We want a small flying ball for children: a mini quadcopter in a cage that reads as a football. They'll toss it up to start it, do flips and bounce it off walls and furniture indoors, so it must hold its height by itself and take knocks at about 1 m/s. Keep the ball under 170 mm across and under 75 g ready to fly, so it's easy to catch and doesn't hurt. It should stand upright on a floor by itself, and a child should see which end is the front. On a fresh battery it needs lift of at least 1.3 times its weight, and we'd like six minutes in the air.

It flies from our existing 2.4 GHz handset. The battery has to come out without tools, must not connect the wrong way round, and charges from any USB-C lead. No loose wires on show. It carries nothing. EN 71, EN 62115 and ASTM F963 apply, and spinning blades near small fingers are what our safety people will ask about first.

This is a cheap product and every part will be argued over. We sell about 100,000 a year under our brand and a contract manufacturer builds them, so assume quick hand assembly by people who have never seen it, with parts that more than one supplier can offer. How it's made and who makes what is up to you.

The designer's answer:

**What the ball has to lift and survive**

Mass drives everything. I estimate 60 g but size the lift for 65 g, because the first sum of the pieces comes nearer to that. Lift of 1.3 times the weight is then 85 g. The other load case is a wall at 1 m/s, which is 0.5 × 0.065 × 1² = 0.033 J into the cage.

**Four small rotors, fixed in the cage**

A coaxial pair is the first alternative. In a 170 mm ball it could have 130 mm rotors, with twice the disc area of four 46 mm ones and about 30 % less ideal hover power. But it needs a tilting mechanism to steer and doesn't flip well. Four fixed rotors steer by speed alone, with no linkage to build.

The cage could also turn freely on gimbals. Two 140 mm rings of 3 × 3 mm plastic add about 7 g, which brings the lift from 1.5 down to about 1.4 times the weight. The ball would also no longer stand upright, and the button and battery would turn away from the hand. I fix the cage to the frame.

The ball is 150 mm across and 139.5 mm high. The motor axes form a 61 mm square, which leaves 15 mm between neighbouring rotor discs. The blade tips reach 66.1 mm from the centre. The nearest parts of the cage are two screw lugs beside the rear rotors, 3.4 mm from the tips in plan.

**Thrust, motor and battery**

I expect 29 g of thrust per rotor at 33,000 rpm, to be measured. Body and cage should take about 15 % of it: 4 × 29 × 0.85 = 99 g, or 1.5 times 65 g.

Brushed coreless motors of 8 × 20 mm are cheap, widely sold and need one transistor each; brushless ones need a three-phase drive apiece. At full thrust a motor gives 1.4 mN m and draws 2.5 A. With 0.6 mN m per ampere and 0.5 ohm it needs 0.0006 × 3,456 rad/s + 2.5 × 0.5 = 3.3 V, which a full cell can still give under load.

Hovering takes 19 g a rotor, 0.9 mN m and 1.7 A, which is the motor's rated torque. The battery sits forward, so the front pair works about 6 % above that. Even with this cell the motors must therefore be exchanged for a type of higher rated torque.

Four motors at full thrust draw 10 A. The 380 mAh cell bears 35 × 0.38 = 13 A and the battery contacts 12 A. The motor plugs are rated 2.5 A, exactly the controller's limit, so they have no margin.

In the hover the motors are pulsed, so the cell gives 5 to 6 A, less than 4 × 1.7 A, and lasts 0.38 / 6 to 0.38 / 5 h, or 3.8 to 4.6 minutes. A 550 mAh cell of the same kind weighs about 13 g instead of 9 g. It would come close to six minutes, but needs a larger pack and puts the front motors over 10 % above their rated torque. I keep the small cell for now and report the shortfall.

**A football that opens along a zigzag**

The cage is two polypropylene halves with a 1.2 mm wall. PP is light and bends a long way before it breaks. A flat seam at the equator would cut across the pattern's windows and need an extra band. The seam instead zigzags 11 mm above and below the equator between the windows. Where a half runs past the equator, its band is upright inside so that it still draws off the core.

Five spigots align the halves, five more pass through the frame's struts, and ten 1.4 × 5 mm screws go in from below. The bottom is cut to a foot 67 mm across. With the centre 67 mm up, the ball tips only past atan(33.7 / 67) = 27°.

**Joining four motors to five lugs**

The motors repeat every 90° and the football every 72°, so arms and lugs don't line up. A ring of 2.6 × 3.1 mm through the motor axes carries the load between them, and five struts of 2.9 mm run from it to the lower five lugs.

Tray, motor cups, ring and struts are one PA6 piece, tough enough for thin struts and a sprung latch. PA6 and PP shrink differently. A mismatch of 0.3 % moves an eye 0.2 mm on its 70.6 mm radius, so each eye is slotted to float 0.3 mm either way along its strut. Across the struts the five slots still centre the frame.

**Closing the body without screws**

The canopy is translucent ABS, and three lamps at the nose end of the flight board light it from inside. Seven snap loops hold it. Its four caps have a lip over each motor, so thrust can't pull the motor out of its press fit. The power button is a tongue cut in the roof, over a switch on the board.

**A battery that goes in one way**

The pack slides aft under the belly on four hooks. Their stems are 0.9 mm thick on one side and 1.9 mm on the other, and the narrower slot is 1.4 mm wide, so a reversed pack stops at the mouth. A sprung tongue drops a square catch in front of the pack, and a finger lifts it by a tab under the nose. The USB-C socket is in the face against the belly, so the pack charges only when it's out of the aircraft.

**Moulds for 100,000 a year**

At this volume every plastic piece gets a steel injection mould. To keep the moulds simple, slots, loops and hooks are shaped by steel passing through from the opposite half. Each hook therefore has a window under it, and the pod slots run out at their ends. Only the frame needs a side core, at its latch. Foam pads are die cut. Motors, cell, switch, connectors and screws are catalogue types.

**Wires out of sight**

Each motor's two leads leave the bottom of the can, rise in a duct beside the cup, run along the covered arm and end in a keyed plug. Lead colours tell the two directions of motor apart. The aerial lies under the canopy.

**Building and servicing it**

The finished flight board drops into the frame on four screws. Motors are pressed in and plugged in, the canopy snaps on, and the propellers press home until their blind bores meet the shaft ends. The cage then closes over the struts. The battery is built separately: its lid is pressed on and welded. A ridge 0.25 mm high round the lid's rim starts the weld, and the clips, which have 0.15 mm of play, catch as it melts. The model shows the pack welded, so the ridge is added in the mould's drawing. A propeller can be changed after ten screws; a failed pack is replaced whole.

**Check against the brief**

- Under 170 mm: met as drawn, 150 mm; it must grow for the knocks and grilles below, and whether the limit leaves enough room depends on the cage's measured give.
- Under 75 g: met on estimate as drawn, 60 to 65 g. Grilles, a larger cage, cell and motors add to that, so it is open again.
- Lift 1.3 times the weight on a fresh battery: to be tested; 1.5 by calculation from an expected thrust. It falls as the battery drains. At 75 g the same thrust gives only 99 / 75 = 1.3, which leaves nothing for what the grilles take. The new motors must give more than 29 g a rotor, and the plugs and battery contacts must be rated for what they draw.
- Six minutes: missed, 3.8 to 4.6 minutes. Six minutes take a larger cell and motors of higher rated torque; if the ball then passes 75 g, which limit would the buyer move?
- Height hold, toss start and flips: to be tested. A barometer and gyro are on board; the control program is still to be written.
- Knocks at 1 m/s: to be tested, and a weak spot. If the cage gives about 1 N/mm between struts, it moves 1 × √(0.065 / 1,000) = 8 mm, more than the 3.4 mm at the rear rotors. When a motor draws its 2.5 A limit at under half duty for 0.1 s, the control program is to take its rotor as blocked and shut off all four, which protects the motor but not the flight. A sound motor does so for only about 0.05 s, as it speeds up from rest. The ball must grow past 150 + 2 × (8 − 3.4) = 159 mm, by as much as the cage's measured give and the finger grilles below ask, but stay under 170 mm; if that is too little room, the cage must also be stiffer.
- Toy safety to EN 71, EN 62115 and ASTM F963: to be tested, with the heat of the pack and of blocked motors. The largest side windows are about 50 mm across and the base opening is 66 mm, so a finger can reach the blades. Their edges are blunt and about 0.5 mm thick, but this is the main approval risk. Each rotor must get a grille all round, too close for a child's finger, at some cost in mass and thrust.
- Stands upright: met, to 27°.
- Front visible: to be tested in daylight. The lamps sit at the nose end of the board, for in the middle they would light both ends alike.
- Battery without tools and one way round: met.
- Charging from any USB-C lead: to be tested. The charge board has a 5.1 kΩ resistor from each of the socket's two CC pins to ground; without them a C-to-C charger stays off.
- Quick hand assembly: to be tested. Motors and propellers of both directions fit all four places, so only lead colours and the slant of the blades guard against a mix-up. The propellers, both black in the model, must get a colour for each direction, and the canopy's caps a mark to match. The flight board must show the lead colours beside each motor socket.
- More than one supplier: to be confirmed for each bought part; their sizes are common ones.
- Handset: 2.4 GHz radio fitted, pairing to be tested.
- No loose wires: met.
- Cost: not costed. Parts, moulds and assembly must be priced before the moulds are ordered.

One smaller point remains. The button lies 70 mm below the crown, which is longer than most children's fingers. It must rise on a stem to within their reach, yet stay deeper than a knock dents the crown. The stem needs a guide, for a sideways push would snap the thin tongue under it.

The model that follows has neither the grilles nor the longer button yet, and still the smaller ball, cell, motors and connectors. All four steps hold up its release:

1. Screen the blades and try them with a test finger.
2. Load a cage to find its stiffness, then fix the ball's size.
3. Add up mass, lift and flight time again, and choose cell, motors and connectors.
4. Try the longer button with children.

design.py (build123d, millimetres) builds the pieces and their assembly, and ends with product, the parts list, where each made piece names the folder of its shop programs. Its other words: bodies: what moves as one, the first standing still; joins: how the copies of a body hold; joints: a tree, each at 0 in the pose drawn; after: joints that move first; holds_by: the pair that keeps a setting, or hand, or load; stops: copies that meet at the end of a range; cables: drawn only; order: each copy with the way it comes from, and how far; show: about six seconds of the product at work; comes_out: pulls right out; limbs: a latch, tab or flap that bends as part of its piece; yearly: how many are made in a year; spec: the ratings, loads, sizes and flows of such a product; drives: what moves each axis; balances: it walks, flies, swims or balances. Part 1 of 2:

FILE: design.py
"""Football quadcopter. Heights are counted from the centre of the ball; +y is the nose."""

import functools
import math

from build123d import *


# ---------------------------------------------------------------- cage
CAGE_R = 75
CAGE_WALL = 1.2
CAGE_IN = CAGE_R - CAGE_WALL
FOLD = 5  # the football pattern repeats five times round the pole
CENTRE_Z = 67  # flat of the base ring to the centre of the ball
CROWN_Z = 72.5  # flat on the crown
RING_R = 33  # base opening and crown circle
FOOT_R = (29.5, 44)  # between these radii the base ring is a cone inside, and so thicker
CROWN_FLAT = 17.9  # inner radius of the crown's pentagon
BAR = 3
CROWN_CORNER = 2.8
SEAM_Z = 11  # the seam zigzags this far above and below the equator
SEAM_LEAN = 30  # its slopes, from the upright
SEAM_CORNER = 3
HIGH_LUG_AT = 90  # bearing of a pentagon of the upper half, and of the lug under it
LOW_LUG_AT = HIGH_LUG_AT + 180 / FOLD
# Windows: bearing from a pentagon, latitude of the middle, and the corners of one side as (bearing, latitude, radius).
TOP_HEXAGON = (180 / FOLD, 46, [(11.9, 32.8, 3), (34.1, 49.3, 2.5), (33.8, 56.7, 2.5)])
PENTAGON = (0, 28, [(11.9, 10.5, 3.5), (20.9, 29.7, 3), (20.9, 33, 3), (0, 48.2, 4.5)])
SEAM_HEXAGON = (180 / FOLD, 12, [(13, -6.3, 2.5), (20.8, 7, 4), (20.8, 15.5, 4), (12.5, 30.5, 3.5)])
WINDOWS = (TOP_HEXAGON, PENTAGON, SEAM_HEXAGON)
LEVEL_BELOW = 40  # up to this latitude the level bars follow their parallel
LUG_AT_R = 70.6
LUG_R = 2.4
LUG_FLARE = 36
HIGH_LUG = (8.3, 13.4)  # underside and top of a pair of lugs
LOW_LUG = (-13.3, -8.2)
SPIGOT_D = 2.8
SPIGOT_DEPTH = 1.7  # each spigot bottoms on the lower lug, so that its screw clamps solid plastic
SPIGOT_PLAY = 0.1

# ---------------------------------------------------------------- screws: tapping screws for plastics
SCREW_D = 1.4
SCREW_HEAD_D, SCREW_HEAD_H = 2.7, 1.16
PILOT_D = 1.1
CLEAR_D = 1.6
CAGE_SCREW_L = 5
BOARD_SCREW_L = 4

# ---------------------------------------------------------------- motors: coreless 8 x 20, 1 mm shaft
MOTOR_PITCH = 61
MOTOR_AT_R = MOTOR_PITCH / math.sqrt(2)
MOTOR_D, MOTOR_L = 8, 20
MOTOR_TOP = 2.5
MOTOR_SEAT = MOTOR_TOP - MOTOR_L
MOTOR_CAP_IN = 0.4  # the brush cap lies this far inside the rim
SHAFT_D, SHAFT_OUT = 1, 5
NOSE_D, NOSE_H = 3, 0.5
LEAD_D = 0.8  # AWG 28
LEAD_BEND = 3 * LEAD_D
LEAD_AT_R = 1.3  # where the leads leave the brush cap
# Each rotor: bearing of its arm, hand (+1 anticlockwise from above), bearing of its blades at rest.
ROTORS = {"front right": (45, 1, 135), "front left": (135, -1, 45), "rear left": (225, 1, 135), "rear right": (315, -1, 45)}

# ---------------------------------------------------------------- body
DRAFT = 1
SHUT_DRAFT = 3  # of the faces round an opening, where one half of the mould shuts on the other
BODY_W, BODY_L, BODY_CORNER = 34.2, 61, 3.5
BODY_Y = 1.3
NOSE_Y = BODY_Y + BODY_L / 2
SPLIT_Z = -9  # canopy on frame
ROOF_Z = 1.8
BELLY_Z = -17.4
CANOPY_DRAFT = 2
CANOPY_WALL = 1
CANOPY_CHAMFER, CANOPY_SOFT = 1.3, 0.8
FRAME_WALL = 0.8
FLOOR_Z = BELLY_Z + FRAME_WALL
BELLY_EDGE = 1
SCOOP_Y, SCOOP_W, SCOOP_NOSE_W, SCOOP_DEPTH = 8.3, 13, 18, 0.6
BUTTON_Y, BUTTON_D, BUTTON_SLOT = -3.5, 7.8, 0.8
BUTTON_NECK = 4.6
BUTTON_ROOT_Y = 1.6  # the button is a tongue of the roof that bends here
BUTTON_FACE_D, BUTTON_FACE_H = 6, 0.3
PUSHER_Y, PUSHER_D, PUSHER_PLAY = -6.3, 1.8, 0.3
TAB_W, TAB_T, TAB_UP = 1, 0.7, 1.3  # tabs that locate the canopy
TAB_SIDE_Y, TAB_END_X = (-25, -7, 8, 25), (-5, 5)
KEY_T, KEY_L, KEY_UP = 1.1, 4, 4.5  # two ribs locate the canopy's nose; turned round, its shorter tail lands on them before a loop can catch

# pods and arms
POD_BOTTOM = -21.3
CUP_D = 10.9
CUP_DRAFT = 1
CUP_BORE = MOTOR_D + 0.1
GRIP_D, GRIP_W, GRIP_L, GRIP_LEAD = MOTOR_D - 0.2, 0.5, 4, 2.5  # a crush rib over each ledge grips the can
CUP_SLOT_W, CUP_SLOT_TOP = 2.8, -14
CUP_GROOVE_W = 3.6  # behind each slot
LEDGE_AT, LEDGE_W, LEDGE_IN = (-152, -60, 60, 152), 0.7, 0.9
CAP_D = 11.4
CAP_DRAFT = 1.6
CAP_TOP, LIP_TOP = 3.3, 3.7
LIP_D, LIP_HOLE = 8.8, 6.4
LIP_Z = MOTOR_TOP + 0.2
CAP_BORE = 8.5  # under the lip; the slots run out through the lip's rim to this size
CAP_SLOT_W, CAP_SLOT_BOTTOM = 3, -5
CAP_RIB_W, CAP_RIB_L, CAP_RIB_D = 1.2, 1.8, MOTOR_D + 0.1
ARM_W = 4.4
ARM_BOTTOM = -13.3
ARM_L = MOTOR_AT_R - BODY_W / math.sqrt(2) + ARM_W  # from the motor into the body
ARM_COVER = 1
DUCT_L = 7.7  # from the motor's axis
DUCT_EDGE = 0.7

# ring and struts
STRUT_Z = -10.6
BRACE_W, BRACE_H, BRACE_EDGE = 2.6, 3.1, 0.6
STRUT_D = 2.9
STRUT_ROOT = [(0.4, 5.4), (1.6, 3.7), (2.2, 3.1), (3, STRUT_D)]  # from the middle of the ring, width
EYE_W, EYE_L, EYE_H, EYE_CORNER = 4.3, 4.7, 3, 1.2
EYE_FLOAT = 0.3  # each eye is slotted along its strut by this much both ways: cage and frame shrink apart, and the five slots still centre the frame

# snap loops: width, width of the window, thickness
BODY_LOOP = (7.2, 4.2, 1.5)
POD_LOOP = (5.8, 3.4, 1.2)
LOOP_UP, LOOP_DOWN, LOOP_CATCH = 3.1, 4.1, 2.7
LOOP_STAND = 0.05
BARB_OUT = 0.35
LATCH_PLAY = 0.15  # between each barb and the bar of its loop

# ---------------------------------------------------------------- propellers
PROP_D = 46  # a finger can reach the blades through the cage's windows, so their edges are blunt
HUB_D, HUB_BOTTOM, HUB_TOP, HUB_EDGE = 4.7, 3.5, 9, 1.3
HUB_BORE, HUB_GRIP, HUB_RIB_D = SHAFT_D + 0.1, SHAFT_D - 0.1, 0.36  # three crush ribs grip the shaft
HUB_SEAT = MOTOR_TOP + SHAFT_OUT  # the bore is blind and bottoms on the shaft's end, which keeps the hub off the bearing
HUB_DIMPLE_D, HUB_DIMPLE_FLOOR_D, HUB_DIMPLE_DEPTH = 1.9, 1, 0.5
BLADE_Z = 6.3
BLADE_PITCH = 24  # advance in one turn
BLADE_STEEPEST = 30
BLADE_LAND = 0.55
BLADE_CAMBER = 0.05
# Stations: radius, chord, thickness.
BLADE = [(1.4, 3, 1.2), (4, 3.8, 1.05), (7, 5.6, 0.9), (10, 7.3, 0.85), (13, 8.3, 0.8), (16, 8.4, 0.8), (18, 7.9, 0.8), (19.7, 7, 0.75), (21, 5.9, 0.75), (22, 4.6, 0.7), (22.6, 3.3, 0.7), (PROP_D / 2, 1.8, 0.65)]

# ---------------------------------------------------------------- battery, from its contact end and its hooked face
PACK_W, PACK_L, PACK_H = 26, 51, 10.2
PACK_CORNER, PACK_END_EDGE = 1, 0.6
PACK_WALL = 0.9
LID_T = 1.1
PACK_RIM = LID_T - PACK_H
PACK_Y, PACK_Z = -20, BELLY_Z - 0.1
PACK_SLIDE = 40  # until its aft hooks leave the rails; it goes on through the cage's nose window
PACK_PLAY = 0.2
HOOK_Y, HOOK_L = (13.3, 42), 5
HOOK_IN, HOOK_OUT = 7.2, 10.2
HOOK_STEM = {-1: 9.3, 1: 8.3}  # inner face, by side: turned round, the battery butts with a thick stem on the end of the wider rail
HOOK_GAP, HOOK_T = FRAME_WALL + 0.2, 1
HOOK_LEAD = (1.5, 0.5)  # length and height of the bevel under each lip
VENT_L, VENT_W, VENT_PITCH, VENT_APART = 4.6, 1.1, 7, 3
VENT_Y, VENT_MIDDLE_Y, VENT_COUNT = 12.9, 17.5, 5
RECESS_L, RECESS_DEPTH = 6.5, 1.2
CLIP_TOP, CLIP_CATCH, CLIP_BARB = -1.8, -3.2, 0.55
CLIP_WINDOW = 3  # at the catch; the window widens toward the lid
CLIP_BARB_W, CLIP_BARB_LAND, CLIP_BARB_L = CLIP_WINDOW - 0.4, 0.6, 3
USB_X, PORT_Y = 5.8, 3.1
USB_OPENING = (10.6, 4.2)
USB_SHELL, USB_MOUTH, USB_TONGUE, USB_H = (8.94, 3.26), (8.34, 2.56), (6.69, 0.7), 7  # USB Type-C receptacle
BLOCK_X = -5.3
BLOCK_W, BLOCK_L, BLOCK_H = 8.2, 3.8, 7.3
BLOCK_SLOT = 3.6
CONTACT_PITCH = 2.5
CELL_T, CELL_W, CELL_L, CELL_Y = 7, 20, 33, 33.1
CELL_TERRACE = 2.5
CELL_TAB_X, CELL_TAB_W, CELL_TAB_T, CELL_TAB_LAP = 5, 3, 0.2, 3.6  # the cell's own tabs, 0.6 mm2 each, lie on pads under the charge board
NTC_SIZE, NTC_Y = (1.2, 4, 2), 28  # thermistor, on the side of the cell
NTC_LEAD_D, NTC_HOLE = 0.5, 0.6
NTC_PADS = [(-9.4, 13.9), (-9.4, 12.3)]
TAPE_W, TAPE_L, TAPE_T = 16, 24, 0.5
PCB_T = 0.8
CHARGER_Z = -8.2
CHARGER_Y = (1.1, 15.2)
CHARGER_W, CHARGER_WAIST_W, CHARGER_WAIST_Y = 23.4, 21.4, 8.8
CHARGER_HOLE = 1.1
USB_LEG_X = 4.2
PACK_RIB_T, PACK_RIB_Y, PACK_RIB_IN = 1, (1.8, 7.2), 10.9  # they pinch the board on both sides of the USB socket

# ---------------------------------------------------------------- rails and latch for the battery
RAIL_PLAY = 0.3  # beside a stem; the hooks are guided by their outer faces
MOUTH_FLARE, MOUTH_L = 1.5, 3.8  # each mouth is so much wider at both sides, and centres the hooks before they reach the rails
MOUTH_TOP = PACK_Z + HOOK_GAP + HOOK_T + 2 * PACK_PLAY
RAIL_FRONT = NOSE_Y - MOUTH_L - 0.5
RAIL_LEAD = (2.5, 0.4)  # length and height of the ramp on each rail
RAIL_RIB_X, RAIL_RIB_T, RAIL_RIB_H, RAIL_RIB_AFT = 5, 0.9, 3.6, -14
BELLY_VENT, BELLY_VENT_Y = (5, 5), (-7, 7.5)  # over the battery's vents
LATCH_W, LATCH_L, LATCH_T, LATCH_SLOT = 6.6, 17, 1.6, 1  # a tongue of the belly, from its root to the catch
CATCH_Y, CATCH_H, CATCH_LAND = PACK_Y + PACK_L + 0.1, 1.5, 1.2  # the square catch drops in front of the battery
LATCH_ROOT = CATCH_Y - LATCH_L
LATCH_TAB_L, LATCH_TIP_T = 8, 0.6  # its ramp stands out under the nose, where a finger presses it up
LATCH_LIFT = 6
LATCH_ROOM = 2.1  # over the tongue; the nose wall then stops it

# ---------------------------------------------------------------- flight board
BOARD_W, BOARD_Y, BOARD_CORNER = 29, (-22.5, 22.5), 2
BOARD_Z = -12.6
BOARD_TOP = BOARD_Z + PCB_T
BOARD_SCREWS = [(x, y) for x in (-12.3, 12.3) for y in (-20, 4.2)]
BOSS_D = 3.2
SOCKET_AT_R = 13.8
SOCKET_SIZE, PLUG_SIZE = (3.2, 4.25, 4.2), (2.2, 3.25, 3.9)  # 1.25 mm wire-to-board connector, two ways
SOCKET_FLOOR, SOCKET_HOLE = 1.8, 0.6
PLUG_PITCH, PLUG_GRIP = 1.25, 0.04
PLUS_SIDE = -1  # seen from above with the key pointing away, plus is the right-hand pin of every socket
SWITCH_W, SWITCH_BODY_H, SWITCH_H, SWITCH_KNOB_D, SWITCH_TRAVEL = 6, 3.5, 7, 3.5, 0.25
LAMP_SIZE, LAMP_LENS_D = (3.5, 2.8, 1.9), 2.4
LAMPS = [(x, 20.3) for x in (-7, 0, 7)]  # at the nose end of the board, so that the front of the canopy glows
BARO_AT = (-3.3, -12.8)
BARO_WINDOW, BARO_WEB, BARO_TAPE_T = (3.5, 3), 1.5, 1.5  # a frame of foam tape round the barometer carries the foam 0.5 over its vent
FOAM_SIZE, FOAM_T, FOAM_CORNER = tuple(size + 2 * BARO_WEB for size in BARO_WINDOW), 2, 0.5
AERIAL_AT, AERIAL_D, AERIAL_CORE, AERIAL_L = (1, -12), 0.6, 0.45, 31
AERIAL_UP, AERIAL_AFT = 9.3, 12
CONTACT_T, CONTACT_W, CONTACT_DIP = 0.5, 3, 3.2
CONTACT_PIN_W, CONTACT_PIN_OUT = 1.2, 0.8
CONTACT_HOLE = 1.4
CONTACTS = [(BLOCK_X + k * CONTACT_PITCH, PACK_Y + PORT_Y - 0.4) for k in (-1, 0, 1)]
HEADER_W, HEADER_L, HEADER_H = 8.2, 4.4, BOARD_Z - BELLY_Z - 0.1  # battery blade header, three ways at 2.5; its housing reaches into the belly
HEADER_PLAY, HEADER_LEAD = 0.15, 0.3

BOTTOM = (Align.CENTER, Align.CENTER, Align.MIN)
TOP = (Align.CENTER, Align.CENTER, Align.MAX)


def tan(degrees):
    return math.tan(math.radians(degrees))


def polar(r, bearing, z=0):
    return Vector(r * math.cos(math.radians(bearing)), r * math.sin(math.radians(bearing)), z)


def level(z):
    return Plane.XY.offset(z)


def block(w, l, z0, z1, at=(0, 0), corner=0, draft=DRAFT):
    """A box that is w x l at z0 and narrows toward z1."""
    with BuildPart() as solid:
        with BuildSketch(Plane((*at, z0), x_dir=(1, 0, 0), z_dir=(0, 0, z1 - z0))):
            RectangleRounded(w, l, corner) if corner else Rectangle(w, l)
        extrude(amount=abs(z1 - z0), taper=draft)
    return solid.part


def post(d, z0, z1, at=(0, 0), draft=DRAFT):
    """A round post that is d across at z0 and narrows toward z1."""
    h = abs(z1 - z0)
    with BuildPart() as solid:
        with Locations(Plane((*at, z0), x_dir=(1, 0, 0), z_dir=(0, 0, z1 - z0))):
            Cone(d / 2, d / 2 - h * tan(draft), h, align=BOTTOM) if draft else Cylinder(d / 2, h, align=BOTTOM)
    return solid.part


def turned(*profile):
    """A solid of revolution about z from its (radius, height) corners."""
    with BuildPart() as solid:
        with BuildSketch(Plane.XZ):
            Polygon(*profile, align=None)
        revolve(axis=Axis.Z)
    return solid.part


def prism(profile, width, y=0):
    """An (x, z) profile, extruded along y about its middle."""
    with BuildPart() as solid:
        with BuildSketch(Plane.XZ.offset(-y)):
            Polygon(*profile, align=None)
        extrude(amount=width / 2, both=True)
    return solid.part


# ================================================================ cage
def window(kind, grow=0, reach=1):
    """The cutter of one window about a pentagon at bearing 0; its walls point at the centre of the ball."""
    bearing, middle, side = kind
    corners = side + [(-b, lat, r) for b, lat, r in reversed(side) if b]
    way = lambda b, lat: polar(math.cos(math.radians(lat)), bearing + b, math.sin(math.radians(lat)))
    plane = Plane(way(0, middle) * (CAGE_R + 1), x_dir=polar(1, bearing + 90), z_dir=way(0, middle))
    flat = lambda b, lat: tuple(plane.to_local_coords(way(b, lat) * ((CAGE_R + 1) / way(b, lat).dot(plane.z_dir))))[:2]
    with BuildSketch() as outline:
        with BuildLine():
            for (b0, lat0, _), (b1, lat1, _) in zip(corners, corners[1:] + corners[:1]):
                if lat0 == lat1 < LEVEL_BELOW:
                    ThreePointArc(flat(b0, lat0), flat(0, lat0), flat(b1, lat1))
                else:
                    Line(flat(b0, lat0), flat(b1, lat1))
        make_face()
        for b, lat, r in corners:
            fillet(outline.vertices().sort_by_distance((*flat(b, lat), 0))[0], r)
    outer = plane * scale(outline.face(), 1 + grow, about=(0, 0, 0), mode=Mode.PRIVATE)
    with BuildPart() as cutter:
        loft([scale(outer, share, about=(0, 0, 0), mode=Mode.PRIVATE) for share in (reach, 0.8)], ruled=True)
    return cutter.part


def below_seam(far=CAGE_R + 15):
    """All that lies under the zigzag seam, with a pentagon at bearing 0."""
    near, run, foot = 50, SEAM_Z * tan(SEAM_LEAN), -SEAM_Z - 1
    with BuildPart() as flank:
        with BuildSketch(Plane.YZ.offset(near)) as slope:
            Polygon((-far, foot), (2 * run, foot), (2 * run, -SEAM_Z), (run, -SEAM_Z), (-run, SEAM_Z), (-far, SEAM_Z), align=None)
            fillet(slope.vertices().filter_by_position(Axis.X, -run - 1, run + 1), SEAM_CORNER)
        extrude(amount=far - near, dir=(1, 0, 0))
    with BuildPart() as tooth:
        add(flank.part, rotation=(0, 0, 90 / FOLD))
        mirror(about=Plane.XZ, mode=Mode.INTERSECT)
    with BuildPart() as under:
        with Locations((0, 0, -SEAM_Z)):
            Box(3 * far, 3 * far, CAGE_R, align=TOP)
        with PolarLocations(0, FOLD):
            add(tooth.part)
    return under.part


def ball(r):
    """A sphere whose poles and meridian lie clear of the cage's lugs."""
    with BuildPart() as solid:
        Sphere(r, rotation=(0, 0, 90 / FOLD + 9))
    return solid.part


def band_backing():
    """Past the equator the ball leans in; there the band is upright inside, and so thicker, and draws off its core"""
    corner = 90 / FOLD - math.degrees(SEAM_Z * tan(SEAM_LEAN) / CAGE_IN)
    r, ends = math.sqrt(CAGE_IN**2 - SEAM_Z**2) - 0.03, 90 / FOLD + 2
    with BuildPart() as backing:
        for z in (-SEAM_Z - 1, 5):
            lean = (z + SEAM_Z) * tan(0.6)
            with BuildSketch(level(z)):
                with BuildLine():
                    ThreePointArc(*[polar(r - lean, b) for b in (-corner, 0, corner)])
                    Polyline(polar(r - lean, corner), polar(CAGE_IN + 0.3 - lean, ends), polar(CAGE_R + 8, ends), polar(CAGE_R + 8, -ends), polar(CAGE_IN + 0.3 - lean, -ends), polar(r - lean, -corner))
                make_face()
        loft(ruled=True)
    return backing.part


def hollow(foot=False):
    backing = band_backing()
    with BuildPart() as room:
        add(ball(CAGE_IN))
        with PolarLocations(0, FOLD, 180 / FOLD):
            add(backing, mode=Mode.SUBTRACT)
        if foot:
            chord = [(r, math.sqrt((CAGE_IN + 0.02) ** 2 - r**2)) for r in FOOT_R]
            add(turned(*chord, (FOOT_R[1], CAGE_R), (FOOT_R[0], CAGE_R)), mode=Mode.SUBTRACT)
    return room.part


def lattice(foot=False):
    """One half of the football, pole up, with a pentagon at bearing 0 and its pole still closed."""
    with BuildPart() as half:
        add(ball(CAGE_R))
        add(hollow(foot), mode=Mode.SUBTRACT)
        add(below_seam(), mode=Mode.SUBTRACT)
        for kind in WINDOWS:
            cutter = window(kind)
            with PolarLocations(0, FOLD):
                add(cutter, mode=Mode.SUBTRACT)
    return half.part


def lug_outline(grow=0):
    r, reach = LUG_R + grow, CAGE_R - LUG_AT_R
    touch = polar(r, 90 + LUG_FLARE)
    heel = touch.Y + (reach - touch.X) * tan(LUG_FLARE)
    with BuildSketch() as outline:
        with BuildLine(Location((LUG_AT_R, 0))):
            ThreePointArc((touch.X, touch.Y), (-r, 0), (touch.X, -touch.Y))
            Polyline((touch.X, -touch.Y), (reach, -heel), (reach, heel), (touch.X, touch.Y))
        make_face()
    return outline.sketch


def lug(back, face):
    """A screw lug on the inside of the seam band, at bearing 0; it narrows toward its face on the seam."""
    with BuildPart() as solid:
        loft([level(back) * lug_outline(), level(face) * lug_outline(grow=-abs(face - back) * tan(DRAFT))], ruled=True)
        add(ball(CAGE_R - CAGE_WALL / 2), mode=Mode.INTERSECT)
    return solid.part


def lugs_round(bearing):
    return PolarLocations(LUG_AT_R, FOLD, bearing)


def spigot(top, end):
    r, lead = SPIGOT_D / 2, 0.3
    return turned((0, top), (0, end), (r - lead, end), (r, end + lead), (r, top))


def eye_room():
    """A shallow pocket in the band, between a pair of low lugs, into which a strut's eye can float"""
    return block(EYE_L + 2 * EYE_FLOAT, EYE_W + 2 * SPIGOT_PLAY, STRUT_Z - EYE_H / 2, STRUT_Z + EYE_H / 2, corner=EYE_CORNER, draft=0)


def crown_windows():
    """A pentagon, and five windows between it and the crown's circle; the corners beside the spokes are rounded."""
    beside_spoke = lambda v: abs(math.remainder(math.degrees(math.atan2(v.Y, v.X)), 360 / FOLD)) < 36 / FOLD
    with BuildSketch() as windows:
        Circle(RING_R)
        RegularPolygon(CROWN_FLAT + BAR, FOLD, major_radius=False, mode=Mode.SUBTRACT)
        with PolarLocations(RING_R, FOLD):
            Rectangle(RING_R, BAR, mode=Mode.SUBTRACT)
        RegularPolygon(CROWN_FLAT, FOLD, major_radius=False)
        fillet(windows.vertices().filter_by(beside_spoke), CROWN_CORNER)
    return windows.sketch


def make_upper_cage():
    eye_top, eye_bottom, pocket = STRUT_Z + EYE_H / 2, STRUT_Z - EYE_H / 2, eye_room()
    with BuildPart() as cage:
        add(lattice(), rotation=(0, 0, HIGH_LUG_AT))
        extrude(Rot(0, 0, HIGH_LUG_AT) * crown_windows(), amount=CAGE_R + 1, mode=Mode.SUBTRACT)
        split(bisect_by=level(CROWN_Z), keep=Keep.BOTTOM)
        with lugs_round(LOW_LUG_AT):
            add(pocket, mode=Mode.SUBTRACT)
        for bearing, bottom, top, end in ((HIGH_LUG_AT, SEAM_Z, HIGH_LUG[1], SEAM_Z - SPIGOT_DEPTH), (LOW_LUG_AT, eye_top, LOW_LUG[1], eye_bottom)):
            ear, pin = lug(top, bottom), spigot(bottom, end)
            pilot = turned((0, end), (PILOT_D / 2 + 0.3, end), (PILOT_D / 2, end + 0.3), (PILOT_D / 2, top + 1), (0, top + 1))
            with PolarLocations(0, FOLD, bearing):
                add(ear)
            with lugs_round(bearing):
                add(pin)
                add(pilot, mode=Mode.SUBTRACT)
    return cage.part


def make_lower_cage():
    r, pocket = SPIGOT_D / 2 + SPIGOT_PLAY, eye_room()
    seat = turned((0, SEAM_Z - SPIGOT_DEPTH), (r, SEAM_Z - SPIGOT_DEPTH), (r, SEAM_Z - 0.2), (r + 0.2, SEAM_Z), (0, SEAM_Z))
    with BuildPart() as cage:
        add(Rot(0, 0, LOW_LUG_AT) * Rot(180, 0, 0) * lattice(foot=True))
        Cylinder(RING_R, CAGE_R + 1, align=TOP, mode=Mode.SUBTRACT)
        split(bisect_by=level(-CENTRE_Z), keep=Keep.TOP)
        with lugs_round(LOW_LUG_AT):
            add(pocket, mode=Mode.SUBTRACT)
        for bearing, bottom, top in ((HIGH_LUG_AT, HIGH_LUG[0], SEAM_Z), (LOW_LUG_AT, LOW_LUG[0], STRUT_Z - EYE_H / 2)):
            ear, hole = lug(bottom, top), post(CLEAR_D, bottom, top, draft=0)
            with PolarLocations(0, FOLD, bearing):
                add(ear)
            with lugs_round(bearing):
                add(hole, mode=Mode.SUBTRACT)
        with lugs_round(HIGH_LUG_AT):
            add(seat, mode=Mode.SUBTRACT)
    return cage.part


# ================================================================ frame and canopy
def pods():
    """The four motor axes, +x pointing outward."""
    return PolarLocations(MOTOR_AT_R, 4, 45)


def loop_places():
    """Each snap loop: where its inner face meets the split, +x pointing outward, and its sizes."""
    body = [((BODY_W / 2, 0), 0), ((-BODY_W / 2, 0), 180), ((0, BODY_Y - BODY_L / 2), 270)]
    out = Pos(LOOP_STAND, 0, SPLIT_Z)
    return [(Pos(*at) * Rot(0, 0, way) * out, BODY_LOOP) for at, way in body] + [(pod * Pos(CAP_D / 2, 0) * out, POD_LOOP) for pod in pods().locations]


def loop_window(sizes):
    _, window_w, t = sizes
    return block(2 * t + 3, window_w, -LOOP_CATCH, LOOP_UP + 1, at=(t, 0), draft=-DRAFT)


def loop_side(sizes):
    """The loop seen from the side: it stands proud of the wall, so that steel can pass down through its window."""
    w, _, t = sizes
    root, lean = -0.9, LOOP_DOWN * tan(DRAFT)
    return prism([(root, 0), (0, 0), (lean, 0.4 - LOOP_DOWN), (0.2, -LOOP_DOWN), (t - lean, -LOOP_DOWN), (t, 0), (t - 0.02, 1), (0, LOOP_UP), (root, LOOP_UP)], 2 * w)


@functools.cache
def snap_loop(sizes):
    w, _, t = sizes
    lean = LOOP_DOWN * tan(DRAFT)
    with BuildPart() as loop:
        with BuildSketch(Plane.YZ) as face:
            Polygon((w / 2, 0), (w / 2 - lean, LOOP_DOWN), (lean - w / 2, LOOP_DOWN), (-w / 2, 0), (lean - w / 2, -LOOP_DOWN), (w / 2 - lean, -LOOP_DOWN), align=None)
            fillet(face.vertices().group_by(Axis.Y)[0], 0.9)
        extrude(amount=2 * t, both=True)
        add(loop_side(sizes), mode=Mode.INTERSECT)
        add(loop_window(sizes), mode=Mode.SUBTRACT)
    return loop.part


@functools.cache
def barb(sizes):
    catch, root = LATCH_PLAY - LOOP_CATCH, -0.8
    return prism([(root, 0), (root, catch), (BARB_OUT, catch), (BARB_OUT, STRUT_Z - SPLIT_Z), (-0.3, 0)], sizes[1] - 0.4)


def body_block(z1, inset=0, draft=DRAFT):
    """The body's outline, from the split to z1."""
    return block(BODY_W - 2 * inset, BODY_L - 2 * inset, SPLIT_Z, z1, at=(0, BODY_Y), corner=BODY_CORNER - inset, draft=draft)


def tray(inset=0):
    with BuildPart() as solid:
        add(body_block(BELLY_Z + inset, inset))
        fillet(solid.faces().sort_by(Axis.Z)[0].edges(), BELLY_EDGE - inset * 0.75)
    return solid.part


def radial_slot(w, start, end):
    """A round-ended slot through a pod's wall on +x; it widens from its round end to its open end."""
    way = math.copysign(1, end - start)
    centre, wide = start + way * w / 2, w / 2 + abs(end - start) * tan(DRAFT)
    with BuildPart() as slot:
        with BuildSketch(Plane.YZ.offset(MOTOR_D / 4)):
            with BuildLine():
                ThreePointArc((-w / 2, centre), (0, start), (w / 2, centre))
                Polyline((w / 2, centre), (wide, end), (-wide, end), (-w / 2, centre))
            make_face()
        extrude(amount=CAP_D / 2 - MOTOR_D / 4 + 0.03, dir=(1, 0, 0))
    return slot.part


def slot_groove():
    """A groove in the bore behind a cup's slot, on +x. It deepens from the floor to the split, so that the slot's edges lean"""
    r, floor, wide = CUP_BORE / 2, POD_BOTTOM + FRAME_WALL, CUP_GROOVE_W / 2
    narrow = wide - (SPLIT_Z - floor) * tan(0.6)
    with BuildPart() as groove:
        add(post(CUP_BORE, floor, SPLIT_Z, draft=-SHUT_DRAFT))
        add(lengthwise([(-narrow, floor), (narrow, floor), (wide, SPLIT_Z), (-wide, SPLIT_Z)], r, x=r), mode=Mode.INTERSECT)
    return groove.part


def cup_bore():
    """Straight where the ribs grip, with draft above and below."""
    r, land, mouth, lean = CUP_BORE / 2, MOTOR_SEAT + GRIP_L, SPLIT_Z - 0.6, tan(0.6)
    return turned((0, POD_BOTTOM), (r - (MOTOR_SEAT - POD_BOTTOM) * lean, POD_BOTTOM), (r, MOTOR_SEAT), (r, land), (r + (mouth - land) * lean, mouth), (r + 0.3, SPLIT_Z), (0, SPLIT_Z))


def motor_seat():
    """A ledge that the can stands on, and the rib above it, on +x."""
    r, back, land = GRIP_D / 2, CUP_BORE / 2 + 0.3, MOTOR_SEAT + GRIP_L
    with BuildPart() as seat:
        add(block(2 * LEDGE_IN, LEDGE_W, POD_BOTTOM + FRAME_WALL, MOTOR_SEAT, at=(CUP_BORE / 2, 0)))
        add(prism([(r, MOTOR_SEAT), (back, MOTOR_SEAT), (back, land + GRIP_LEAD), (r, land)], GRIP_W))
    return seat.part


def pod_room():
    """The motor's bore with a groove behind each slot, the duct in which its leads rise, and their channel along the arm."""
    way, groove = ARM_W - 2 * FRAME_WALL, slot_groove()
    with BuildPart() as room:
        add(cup_bore())
        split(bisect_by=level(POD_BOTTOM + FRAME_WALL), keep=Keep.TOP)
        with PolarLocations(0, 3):
            add(groove)
        add(block(DUCT_L - FRAME_WALL, way, SPLIT_Z, POD_BOTTOM + FRAME_WALL, at=((FRAME_WALL - DUCT_L) / 2, 0)))
        add(block(ARM_L, way, SPLIT_Z, ARM_BOTTOM + FRAME_WALL, at=(-ARM_L / 2, 0)))
    return room.part


def cup():
    with BuildPart() as arm:
        add(block(ARM_L, ARM_W, SPLIT_Z, ARM_BOTTOM, at=(-ARM_L / 2, 0)))
        fillet(arm.edges().filter_by(Axis.X).group_by(Axis.Z)[0], 0.5)
    with BuildPart() as duct:
        add(block(DUCT_L, ARM_W, SPLIT_Z, POD_BOTTOM, at=(-DUCT_L / 2, 0), corner=1.1))
        fillet(duct.faces().sort_by(Axis.Z)[0].edges(), DUCT_EDGE)
    with BuildPart() as pod:
        add(post(CUP_D, SPLIT_Z, POD_BOTTOM, draft=CUP_DRAFT))
        fillet(pod.faces().sort_by(Axis.Z)[0].edges(), 0.5)
        add(duct.part)
        add(arm.part)
        with BuildPart(mode=Mode.SUBTRACT):
            slot = radial_slot(CUP_SLOT_W, CUP_SLOT_TOP, POD_BOTTOM - 1)
            with PolarLocations(0, 3):
                add(slot)
            add(cup_bore(), mode=Mode.SUBTRACT)
    return pod.part


def strut():
    """A strut at bearing 0, flared at the ring, with the slotted eye that the cage's spigot passes through."""
    lead = 0.2
    with BuildPart() as rod:
        for along, w in STRUT_ROOT:
            with BuildSketch(Plane((MOTOR_AT_R + along, 0, STRUT_Z), x_dir=(0, 1, 0), z_dir=(1, 0, 0))):
                Ellipse(w / 2, STRUT_D / 2)
        loft(ruled=True)
        extrude(rod.faces().sort_by(Axis.X)[-1], amount=LUG_AT_R - MOTOR_AT_R - STRUT_ROOT[-1][0])
        with BuildSketch(Plane((LUG_AT_R, 0, STRUT_Z))):
            RectangleRounded(EYE_L, EYE_W, EYE_CORNER)
        extrude(amount=EYE_H / 2, both=True)
        with BuildSketch(Plane((LUG_AT_R, 0, STRUT_Z))):
            SlotOverall(SPIGOT_D + 2 * EYE_FLOAT, SPIGOT_D + SPIGOT_PLAY)
        extrude(amount=EYE_H / 2, both=True, mode=Mode.SUBTRACT)
        chamfer(rod.faces().sort_by(Axis.Z)[-1].inner_wires()[0].edges(), lead)
    return rod.part


def lengthwise(profile, width, x=0):
    """A (y, z) profile, extruded along x about its middle."""
    with BuildPart() as solid:
        with BuildSketch(Plane.YZ.offset(x)):
            Polygon(*profile, align=None)
        extrude(amount=width / 2, both=True)
    return solid.part


def rail_slot(side):
    """The battery's hooks come in through a flared mouth in the nose and run aft in this slot, up to its end"""
    rail, tip, out = HOOK_STEM[side] - RAIL_PLAY, HOOK_IN - MOUTH_FLARE, HOOK_OUT + PACK_PLAY
    end = PACK_Y + HOOK_Y[0] - HOOK_L / 2
    outline = [(rail, end), (out, end), (out, NOSE_Y - MOUTH_L), (out + MOUTH_FLARE, NOSE_Y), (tip, NOSE_Y), (tip, RAIL_FRONT), (rail, RAIL_FRONT)]
    with BuildPart() as slot:
        with BuildSketch(level(BELLY_Z)):
            Polygon(*[(side * x, y) for x, y in outline[::side]], align=None)
        extrude(amount=MOUTH_TOP - BELLY_Z)
    return slot.part


def rail_ramp(side):
    """Lifts the lip of a hook that comes in low"""
    (run, rise), inner, outer = RAIL_LEAD, HOOK_IN - MOUTH_FLARE, HOOK_OUT
    return lengthwise([(RAIL_FRONT - run, FLOOR_Z), (RAIL_FRONT, FLOOR_Z - rise), (RAIL_FRONT, FLOOR_Z)], outer - inner, side * (outer + inner) / 2)


def latch_room():
    """The slots beside the latch, and its notch in the nose wall."""
    return block(LATCH_W + 2 * LATCH_SLOT, NOSE_Y + 1 - LATCH_ROOT, BELLY_Z, BELLY_Z + LATCH_T + LATCH_ROOM, at=(0, (NOSE_Y + 1 + LATCH_ROOT) / 2), corner=0.4, draft=0)


def latch_top(y):
    """From the nose wall on, the latch has draft for a side core."""
    return BELLY_Z + LATCH_T - (y - NOSE_Y + 1.5) * tan(DRAFT)


def latch():
    """A tongue with a square catch for the battery's front face; its ramp is also the release tab"""
    tip, low, top = CATCH_Y + LATCH_TAB_L, BELLY_Z - CATCH_H, BELLY_Z + LATCH_T
    return lengthwise([(LATCH_ROOT, BELLY_Z), (CATCH_Y, BELLY_Z), (CATCH_Y, low), (CATCH_Y + CATCH_LAND, low), (tip, latch_top(tip) - LATCH_TIP_T),
                       (tip, latch_top(tip)), (NOSE_Y - 1.5, top), (LATCH_ROOT, top)], LATCH_W)


def header_window():
    """Holds the blade header's housing, and so takes the push of the battery off its solder joints"""
    with BuildPart() as hole:
        add(block(HEADER_W + 2 * HEADER_PLAY, HEADER_L + 2 * HEADER_PLAY, BELLY_Z, FLOOR_Z, at=CONTACTS[1], draft=0))
        add(block(HEADER_W + 2 * HEADER_PLAY, HEADER_L + 2 * HEADER_PLAY, FLOOR_Z - HEADER_LEAD, FLOOR_Z, at=CONTACTS[1], draft=-45))
    return hole.part


def make_frame():
    tabs = [(s * (BODY_W / 2 - CANOPY_WALL - 0.1), y, 90 - 90 * s) for s in (-1, 1) for y in TAB_SIDE_Y] + [(x, BODY_Y - BODY_L / 2 + CANOPY_WALL + 0.1, -90) for x in TAB_END_X]
    tab = prism([(0.5, SPLIT_Z - 3.5), (0.5, SPLIT_Z), (0, SPLIT_Z), (-0.05, SPLIT_Z + TAB_UP - 0.4), (-0.3, SPLIT_Z + TAB_UP), (-TAB_T, SPLIT_Z + TAB_UP), (-TAB_T - 0.15, FLOOR_Z - 0.1), (0.1, FLOOR_Z - 0.1)], TAB_W)
    key_front, lintel = NOSE_Y - CANOPY_WALL - 0.15, BELLY_Z + LATCH_T + LATCH_ROOM
    rib_aft, rib_front = RAIL_RIB_AFT, NOSE_Y - FRAME_WALL + 0.1
    pod, room, seat, rod = cup(), pod_room(), motor_seat(), strut()
    with BuildPart() as frame:
        with BuildSketch(Plane.XZ):
            with Locations((MOTOR_AT_R, STRUT_Z)):
                RectangleRounded(BRACE_W, BRACE_H, BRACE_EDGE)
        revolve(axis=Axis.Z)
        with PolarLocations(0, FOLD, LOW_LUG_AT):
            add(rod)
        add(tray())
        with pods():
            add(pod)
        for place, sizes in loop_places():
            add(place * barb(sizes))
        add(tray(FRAME_WALL), mode=Mode.SUBTRACT)
        with pods():
            add(room, mode=Mode.SUBTRACT)
            for bearing in LEDGE_AT:
                add(seat, rotation=(0, 0, bearing))
        for x, y, way in tabs:
            add(Pos(x, y) * Rot(0, 0, way) * tab)
        for at in BOARD_SCREWS:
            add(post(BOSS_D + 0.15, FLOOR_Z, BOARD_Z, at))
            add(Pos(*at) * turned((0, FLOOR_Z), (PILOT_D / 2, FLOOR_Z), (PILOT_D / 2, BOARD_Z - 0.3), (PILOT_D / 2 + 0.25, BOARD_Z), (0, BOARD_Z)), mode=Mode.SUBTRACT)
        for side in (-1, 1):
            add(block(RAIL_RIB_T, rib_front - rib_aft, FLOOR_Z - 0.1, FLOOR_Z + RAIL_RIB_H, at=(side * RAIL_RIB_X, (rib_front + rib_aft) / 2)))
            add(block(KEY_T, KEY_L, FLOOR_Z - 0.1, SPLIT_Z + KEY_UP, at=(side * RAIL_RIB_X, key_front - KEY_L / 2), draft=0.6))
            add(block(RAIL_RIB_T, 2, FLOOR_Z + RAIL_RIB_H - 0.5, SPLIT_Z, at=(side * RAIL_RIB_X, rib_front - 0.8)))
            add(rail_slot(side), mode=Mode.SUBTRACT)
            add(rail_ramp(side), mode=Mode.SUBTRACT)
        add(block(2 * RAIL_RIB_X, LATCH_ROOT - rib_aft, FLOOR_Z - 0.1, BELLY_Z + LATCH_T, at=(0, (LATCH_ROOT + rib_aft) / 2), draft=0))
        add(latch_room(), mode=Mode.SUBTRACT)
        add(latch())
        add(lengthwise([(NOSE_Y - 0.5, lintel), (NOSE_Y + 0.1, lintel), (NOSE_Y, SPLIT_Z), (NOSE_Y - 0.5, SPLIT_Z)], LATCH_W + 2 * LATCH_SLOT))  # stops the latch
        add(header_window(), mode=Mode.SUBTRACT)
        with BuildSketch(level(BELLY_Z)):
            with Locations(*[(0, y) for y in BELLY_VENT_Y]):
                RectangleRounded(*BELLY_VENT, 1.5)
        extrude(amount=LATCH_T, mode=Mode.SUBTRACT)
    return frame.part


def hood(inset=0):
    """The canopy's box with its chamfer and the scoop in its nose; with an inset, the room in it."""
    top, nose = ROOF_Z - inset, NOSE_Y + 2
    wide = inset * 0.4
    with BuildPart() as solid:
        add(body_block(top, inset, CANOPY_DRAFT))
        chamfer(solid.faces().sort_by(Axis.Z)[-1].edges(), CANOPY_CHAMFER - inset * 0.45)
        if not inset:
            fillet(solid.edges().group_by(Axis.Z)[-1] + solid.edges().group_by(Axis.Z)[-3], CANOPY_SOFT)
        with BuildSketch(Plane((0, 0, top), x_dir=(1, 0, 0), z_dir=(0, 0, -1))) as scoop:
            Polygon(*[(s * (w / 2 + wide), -y) for s, w, y in ((-1, SCOOP_W, SCOOP_Y - wide), (-1, SCOOP_NOSE_W, nose), (1, SCOOP_NOSE_W, nose), (1, SCOOP_W, SCOOP_Y - wide))], align=None)
            fillet(scoop.vertices().group_by(Axis.Y)[-1], 1.2 + wide)
        extrude(amount=SCOOP_DEPTH, taper=45, mode=Mode.SUBTRACT)
    return solid.part


def cap_bore():
    """It leans most behind the slots"""
    r, knee = CAP_BORE / 2, CAP_SLOT_BOTTOM - 0.5
    wide = r + (LIP_Z - knee) * tan(SHUT_DRAFT)
    return turned((0, SPLIT_Z), (wide + (knee - SPLIT_Z) * tan(DRAFT), SPLIT_Z), (wide, knee), (r, LIP_Z), (0, LIP_Z))


def cap():
    """A motor cap: four slots, and a lip that holds the can down."""
    slot = radial_slot(CAP_SLOT_W, CAP_SLOT_BOTTOM, LIP_TOP + 1)
    r = CAP_RIB_D / 2
    rib = prism([(r, LIP_Z), (r, LIP_Z - CAP_RIB_L), (r + 1, LIP_Z - CAP_RIB_L - 1.2), (r + 1, LIP_Z)], CAP_RIB_W)
    with BuildPart() as cover:
        add(block(ARM_L, ARM_W, SPLIT_Z, SPLIT_Z + ARM_COVER, at=(-ARM_L / 2, 0)))
        fillet(cover.edges().filter_by(Axis.X).group_by(Axis.Z)[-1], 0.5)
    with BuildPart() as pod:
        add(post(CAP_D, SPLIT_Z, CAP_TOP, draft=CAP_DRAFT))
        fillet(pod.faces().sort_by(Axis.Z)[-1].edges(), 0.3)
        add(turned((0, LIP_Z), (LIP_D / 2, LIP_Z), (LIP_D / 2, LIP_TOP - (LIP_D - CAP_BORE) / 2), (CAP_BORE / 2, LIP_TOP), (0, LIP_TOP)))
        with PolarLocations(0, 4):
            add(slot, mode=Mode.SUBTRACT)
        add(post(CAP_BORE, LIP_Z, LIP_TOP, draft=0))
        add(cover.part)
    with BuildPart() as room:
        add(cap_bore())
        with PolarLocations(0, 4, 45):
            add(rib, mode=Mode.SUBTRACT)
        add(post(LIP_HOLE, LIP_Z, LIP_TOP, draft=0))
    return pod.part, room.part


def button_slot():
    with BuildSketch() as slot:
        with Locations((0, BUTTON_Y)):
            Circle(BUTTON_D / 2 + BUTTON_SLOT)
        with Locations((0, BUTTON_ROOT_Y)):
            Rectangle(BUTTON_NECK + 2 * BUTTON_SLOT, BUTTON_ROOT_Y - BUTTON_Y, align=(Align.CENTER, Align.MAX))
        with Locations((0, BUTTON_Y)):
            Circle(BUTTON_D / 2, mode=Mode.SUBTRACT)
            Rectangle(BUTTON_NECK, 2 * BUTTON_D, align=(Align.CENTER, Align.MIN), mode=Mode.SUBTRACT)
    return slot.sketch


def make_canopy():
    pod, room = cap()
    r, ceiling = BUTTON_FACE_D / 2, ROOF_Z - CANOPY_WALL
    with BuildPart() as canopy:
        add(hood())
        with pods():
            add(pod)
        for place, sizes in loop_places():
            add(place * snap_loop(sizes))
        add(hood(CANOPY_WALL), mode=Mode.SUBTRACT)
        with pods():
            add(room, mode=Mode.SUBTRACT)
        extrude(level(ceiling) * button_slot(), amount=CANOPY_WALL, dir=(0, 0, 1), mode=Mode.SUBTRACT)
        add(Pos(0, BUTTON_Y, ROOF_Z) * turned((0, 0), (r, 0), (r - 0.3, BUTTON_FACE_H), (r - 0.8, BUTTON_FACE_H), (r - 1.3, 0.1), (0, 0.1)))
        add(post(PUSHER_D, ceiling, BOARD_TOP + SWITCH_H + PUSHER_PLAY, at=(0, PUSHER_Y)))
    return canopy.part


# ================================================================ propellers
def blade_point(station, along, side):
    """A point of an anticlockwise blade's section, as (y, z): along is +1 at the leading edge, side +1 on top."""
    r, chord, thick = station
    slope = min(BLADE_PITCH / (2 * math.pi * r), tan(BLADE_STEEPEST))
    y = along * chord / 2 / math.hypot(1, slope)
    belly = 1 - along**2
    return y, BLADE_Z + y * slope + BLADE_CAMBER * chord * (belly - 0.5) + side * (BLADE_LAND + (thick - BLADE_LAND) * belly) / 2


def propeller():
    """Two blades for turning anticlockwise, on a hub that is pressed on the motor's shaft."""
    with BuildPart() as blade:
        for station in BLADE:
            top, under = ([blade_point(station, along, side) for along in (-1, 0, 1)] for side in (1, -1))
            with BuildSketch(Plane.YZ.offset(station[0])):
                with BuildLine():
                    ThreePointArc(*top)
                    Line(top[-1], under[-1])
                    ThreePointArc(*under[::-1])
                    Line(under[0], top[0])
                make_face()
        loft()
    r, dimple = HUB_GRIP / 2, HUB_TOP - HUB_DIMPLE_DEPTH
    with BuildPart() as prop:
        for end in (HUB_BOTTOM, HUB_TOP):
            add(post(HUB_D, BLADE_Z, end))
        fillet(prop.faces().sort_by(Axis.Z)[-1].edges(), HUB_EDGE)
        with PolarLocations(0, 2):
            add(blade.part)
        with BuildSketch(level(HUB_BOTTOM)):
            Circle(HUB_BORE / 2)
            with PolarLocations(r + HUB_RIB_D / 2, 3):
                Circle(HUB_RIB_D / 2, mode=Mode.SUBTRACT)
        extrude(amount=HUB_SEAT - HUB_BOTTOM, mode=Mode.SUBTRACT)
        add(turned((0, dimple), (HUB_DIMPLE_FLOOR_D / 2, dimple), (HUB_DIMPLE_D / 2, HUB_TOP), (0, HUB_TOP)), mode=Mode.SUBTRACT)
        add(turned((0, HUB_BOTTOM), (r + 0.35, HUB_BOTTOM), (r - 0.05, HUB_BOTTOM + 0.5), (0, HUB_BOTTOM + 0.5)), mode=Mode.SUBTRACT)
    return prop.part


def make_propeller_ccw():
    return propeller()


def make_propeller_cw():
    with BuildPart() as prop:
        add(propeller())
        mirror(about=Plane.XZ, mode=Mode.REPLACE)
    return prop.part


# ================================================================ battery
def pack_block(z1, inset=0):
    return block(PACK_W - 2 * inset, PACK_L - 2 * inset, PACK_RIM, z1, at=(0, PACK_L / 2), corner=max(PACK_CORNER - inset, 0.4), draft=0.6)


def clip_places():
    """The four clips of the lid, on the case's side faces, +x pointing outward."""
    return [Pos(side * PACK_W / 2, y) * Rot(0, 0, 90 - 90 * side) for side in (-1, 1) for y in HOOK_Y]


def pack_room():
    with BuildPart() as room:
        add(pack_block(-PACK_WALL, PACK_WALL))
        for place in clip_places():
            add(place * block(2 * (RECESS_DEPTH + PACK_WALL), RECESS_L + 2 * PACK_WALL, PACK_RIM, 0, draft=-0.6), mode=Mode.SUBTRACT)
    return room.part


def vents():
    outer = [(x, VENT_Y + k * VENT_PITCH) for x in (-VENT_APART, VENT_APART) for k in range(VENT_COUNT)]
    return outer + [(0, VENT_MIDDLE_Y + k * VENT_PITCH) for k in range(VENT_COUNT - 1)]

def hook_window(side, y):
    return block(HOOK_STEM[side] - HOOK_IN + 0.3, HOOK_L + 0.4, -PACK_WALL, 0, at=(side * (HOOK_STEM[side] + HOOK_IN - 0.3) / 2, y), draft=0)


def hook_lead(side, y):
    """The bevel under the leading end of a lip."""
    (run, rise), start = HOOK_LEAD, y - HOOK_L / 2
    return lengthwise([(start, HOOK_GAP), (start + run, HOOK_GAP), (start, HOOK_GAP + rise)], HOOK_STEM[side] - HOOK_IN, side * (HOOK_STEM[side] + HOOK_IN) / 2)


def hook(side, y):
    top, stem = HOOK_GAP + HOOK_T, HOOK_STEM[side]
    section = [(stem, 0), (HOOK_OUT, 0), (HOOK_OUT, top - 0.3), (HOOK_OUT - 0.3, top), (HOOK_IN + 0.2, top), (HOOK_IN, top - 0.2), (HOOK_IN, HOOK_GAP), (stem, HOOK_GAP)]
    with BuildPart() as solid:
        add(prism([(side * x, z) for x, z in section], HOOK_L, y))
        add(hook_lead(side, y), mode=Mode.SUBTRACT)
    return solid.part


def under_barb():
    """The room from a barb's land down to the case's rim; it widens on the way."""
    return block(2 * CLIP_BARB, CLIP_BARB_W, CLIP_CATCH - CLIP_BARB_LAND, PACK_RIM, at=(-RECESS_DEPTH, 0), draft=-SHUT_DRAFT)


def clip_barb():
    """A square catch, a land, and a ramp whose flanks lean."""
    root, tip, land = -RECESS_DEPTH - 0.3, CLIP_BARB - RECESS_DEPTH, CLIP_CATCH - CLIP_BARB_LAND
    with BuildPart() as catch:
        add(prism([(root, land), (tip, land), (root, CLIP_CATCH - CLIP_BARB_L)], RECESS_L))
        add(under_barb(), mode=Mode.INTERSECT)
        add(block(tip - root, CLIP_BARB_W, land, CLIP_CATCH, at=((root + tip) / 2, 0), draft=0))
    return catch.part


def make_battery_case():
    catch, rib_l = clip_barb(), (PACK_W - PACK_WALL) / 2 - PACK_RIB_IN
    with BuildPart() as case:
        add(pack_block(0))
        add(lengthwise([(0, -PACK_END_EDGE), (PACK_END_EDGE, 0), (0, 0)], PACK_W), mode=Mode.SUBTRACT)
        for place in clip_places():
            add(place * block(2 * RECESS_DEPTH, RECESS_L, PACK_RIM, 0, draft=-0.6), mode=Mode.SUBTRACT)
            add(place * catch)
        add(pack_room(), mode=Mode.SUBTRACT)
        for side in (-1, 1):
            for y in PACK_RIB_Y:
                add(block(rib_l, PACK_RIB_T + 0.1, -PACK_WALL, CHARGER_Z + PCB_T, at=(side * (PACK_RIB_IN + rib_l / 2), y), draft=0.5))
            for y in HOOK_Y:
                add(hook_window(side, y), mode=Mode.SUBTRACT)
                add(hook(side, y))
        with BuildSketch():
            with Locations(*vents()):
                SlotOverall(VENT_L, VENT_W, rotation=90)
            with Locations((USB_X, PORT_Y)):
                RectangleRounded(*USB_OPENING, 1.6)
        extrude(amount=-PACK_WALL, mode=Mode.SUBTRACT)
        add(block_opening(), mode=Mode.SUBTRACT)
    return case.part


def block_opening():
    """Round the contact block, and open at the end, where the blades come in."""
    return block(BLOCK_W + 2 * PACK_PLAY, 2 * (PORT_Y + BLOCK_L / 2 + PACK_PLAY), -BLOCK_SLOT, 0, at=(BLOCK_X, 0), draft=-0.6)


def clip_window():
    return block(2 * RECESS_DEPTH, CLIP_WINDOW, CLIP_CATCH + LATCH_PLAY, -PACK_H, draft=-SHUT_DRAFT)


def make_battery_lid():
    inner = 0.05 - RECESS_DEPTH
    side = [(0, PACK_RIM), (-0.08, CLIP_TOP), (inner + 0.17, CLIP_TOP), (inner + 0.02, CLIP_TOP - 0.5), (inner - 0.04, PACK_RIM)]
    with BuildPart() as clip:
        add(block(4, RECESS_L - 0.4, PACK_RIM, CLIP_TOP, draft=0.6))
        add(prism(side, RECESS_L), mode=Mode.INTERSECT)
    with BuildPart() as lid:
        add(block(PACK_W, PACK_L, PACK_RIM, -PACK_H, at=(0, PACK_L / 2), corner=PACK_CORNER, draft=3))
        for place in clip_places():
            add(place * clip.part)
            add(place * clip_window(), mode=Mode.SUBTRACT)
        for y in (CHARGER_Y[0] + 0.45, PACK_RIB_Y[1]):
            add(block(CHARGER_W, PACK_RIB_T, PACK_RIM, CHARGER_Z, at=(0, y)))  # under the board; they locate the lid too
        for s in (-1, 1):
            add(block(PACK_RIB_T, 16, PACK_RIM, CHARGER_Z, at=(s * (PACK_W / 2 - PACK_WALL - PACK_RIB_T / 2 - 0.1), sum(HOOK_Y) / 2)))
    return lid.part


def make_cell():
    """Lithium polymer pouch 702033; its tabs leave by the sealed terrace at -y, and step down under the charge board."""
    edge, pads = CHARGER_Y[1] - CELL_Y, CHARGER_Z - PACK_RIM - TAPE_T
    step, start, t = edge + 0.6, 0.5 - CELL_L / 2, CELL_TAB_T
    high = CELL_T / 2 + 0.6
    tab = [(start, high), (step + 0.3, high), (step, high - 0.3), (step, pads + 0.3), (step - 0.3, pads), (edge - CELL_TAB_LAP, pads), (edge - CELL_TAB_LAP, pads - t),
           (step - 0.2, pads - t), (step + t, pads + 0.2), (step + t, high - 0.4), (step + 0.4, high - t), (start, high - t)]
    with BuildPart() as cell:
        with Locations((0, CELL_TERRACE / 2, 0)):
            Box(CELL_W, CELL_L - CELL_TERRACE, CELL_T, align=BOTTOM)
        fillet(cell.edges(), 1.2)
        with Locations((0, (CELL_TERRACE - CELL_L) / 2 + 0.5, CELL_T / 2)):
            Box(CELL_W - 2.5, CELL_TERRACE + 1, 2.4, align=BOTTOM)
        for side in (-1, 1):
            add(lengthwise(tab, CELL_TAB_W, side * CELL_TAB_X))
    return cell.part


def make_thermistor():
    with BuildPart() as bead:
        Box(*NTC_SIZE)
        fillet(bead.edges(), 0.3)
    return bead.part


def make_cell_tape():
    with BuildPart() as tape:
        with BuildSketch():
            RectangleRounded(TAPE_W, TAPE_L, FOAM_CORNER)
        extrude(amount=TAPE_T)
    return tape.part


def charger_outline():
    y0, y1 = CHARGER_Y
    side = [(CHARGER_W / 2, y0), (CHARGER_W / 2, CHARGER_WAIST_Y - 0.9), (CHARGER_WAIST_W / 2, CHARGER_WAIST_Y), (CHARGER_WAIST_W / 2, y1)]
    return side + [(-x, y) for x, y in reversed(side)]


def make_charge_board():
    with BuildPart() as board:
        with BuildSketch():
            Polygon(*charger_outline(), align=None)
            with Locations(*[(USB_X + s * USB_LEG_X, PORT_Y) for s in (-1, 1)], *[(x, PORT_Y) for x, _ in CONTACTS]):
                Circle(CHARGER_HOLE / 2, mode=Mode.SUBTRACT)
            with Locations(*NTC_PADS):
                Circle(NTC_HOLE / 2, mode=Mode.SUBTRACT)
        extrude(amount=PCB_T)
    return board.part


def make_usb_socket():
    with BuildPart() as socket:
        with BuildSketch():
            RectangleRounded(*USB_SHELL, 1.5)
        extrude(amount=USB_H)
        with BuildSketch(level(USB_H)):
            RectangleRounded(*USB_MOUTH, 1.2)
        extrude(amount=-6.2, mode=Mode.SUBTRACT)
        Box(*USB_TONGUE, USB_H - 1, align=BOTTOM)
        with GridLocations(2 * USB_LEG_X, 0, 2, 1):
            Box(0.3, 0.8, PCB_T + 0.4, align=TOP)
    return socket.part


def make_contact_block():
    """Three sprung forks in a housing, open at the top and at the end."""
    with BuildPart() as housing:
        Box(BLOCK_W, BLOCK_L, BLOCK_H, align=BOTTOM)
        with GridLocations(CONTACT_PITCH, 0, 3, 1):
            Box(0.5, 0.8, PCB_T + 0.4, align=TOP)
        for k in (-1, 0, 1):
            x, half = k * CONTACT_PITCH, CONTACT_T / 2 - 0.02
            with BuildSketch(level(BLOCK_H)):
                Polygon(*[(x + s * w, y) for s in (1, -1) for w, y in [(0.8, -BLOCK_L / 2), (half, -0.6), (half, BLOCK_L / 2 - 0.5)][::s]], align=None)
            extrude(amount=BLOCK_SLOT, dir=(0, 0, -1), mode=Mode.SUBTRACT)
    return housing.part


# ================================================================ flight board and what it carries
def socket_pins():
    return [(polar(SOCKET_AT_R, bearing) + polar(s * PLUG_PITCH / 2, bearing + 90)) for bearing, _, _ in ROTORS.values() for s in (-1, 1)]


def make_flight_board():
    with BuildPart() as board:
        with BuildSketch():
            with Locations((0, sum(BOARD_Y) / 2)):
                RectangleRounded(BOARD_W, BOARD_Y[1] - BOARD_Y[0], BOARD_CORNER)
            with Locations(*BOARD_SCREWS):
                Circle(CLEAR_D / 2, mode=Mode.SUBTRACT)
            with Locations(*CONTACTS):
                Circle(CONTACT_HOLE / 2, mode=Mode.SUBTRACT)
            with Locations(*socket_pins()):
                Circle(SOCKET_HOLE / 2, mode=Mode.SUBTRACT)
            with Locations(AERIAL_AT):
                Circle(AERIAL_D / 2, mode=Mode.SUBTRACT)
        extrude(amount=PCB_T)
    return board.part


def contact_outline():
    """The blade lies flat; its shoulders, at y = 0, stand under the board."""
    tip, w, pin = PACK_Z - CONTACT_DIP - BOARD_Z, CONTACT_W / 2, CONTACT_PIN_W / 2
    side = [(w - 0.8, tip), (w, tip + 0.8), (w, 0), (pin, 0), (pin, PCB_T + CONTACT_PIN_OUT - 0.3), (pin - 0.3, PCB_T + CONTACT_PIN_OUT)]
    return side + [(-x, y) for x, y in reversed(side)]


def make_contact_blade():
    with BuildPart() as blade:
        with BuildSketch():
            Polygon(*contact_outline(), align=None)
        extrude(amount=CONTACT_T)
    return blade.part


def make_header_housing():
    """Moulded round the three blades, which it holds square and at their pitch."""
    with BuildPart() as housing:
        Box(HEADER_W, HEADER_L, HEADER_H, align=TOP)
        chamfer(housing.faces().sort_by(Axis.Z)[0].edges(), 0.1)
        with GridLocations(CONTACT_PITCH, 0, 3, 1):
            Box(CONTACT_T, CONTACT_W, HEADER_H, align=TOP, mode=Mode.SUBTRACT)
    return housing.part


def make_barometer_tape():
    with BuildPart() as tape:
        with BuildSketch():
            RectangleRounded(*FOAM_SIZE, FOAM_CORNER)
            RectangleRounded(*BARO_WINDOW, FOAM_CORNER, mode=Mode.SUBTRACT)
        extrude(amount=BARO_TAPE_T)
    return tape.part


def make_barometer_foam():
    with BuildPart() as foam:
        with BuildSketch():
            RectangleRounded(*FOAM_SIZE, FOAM_CORNER)
        extrude(amount=FOAM_T)
    return foam.part
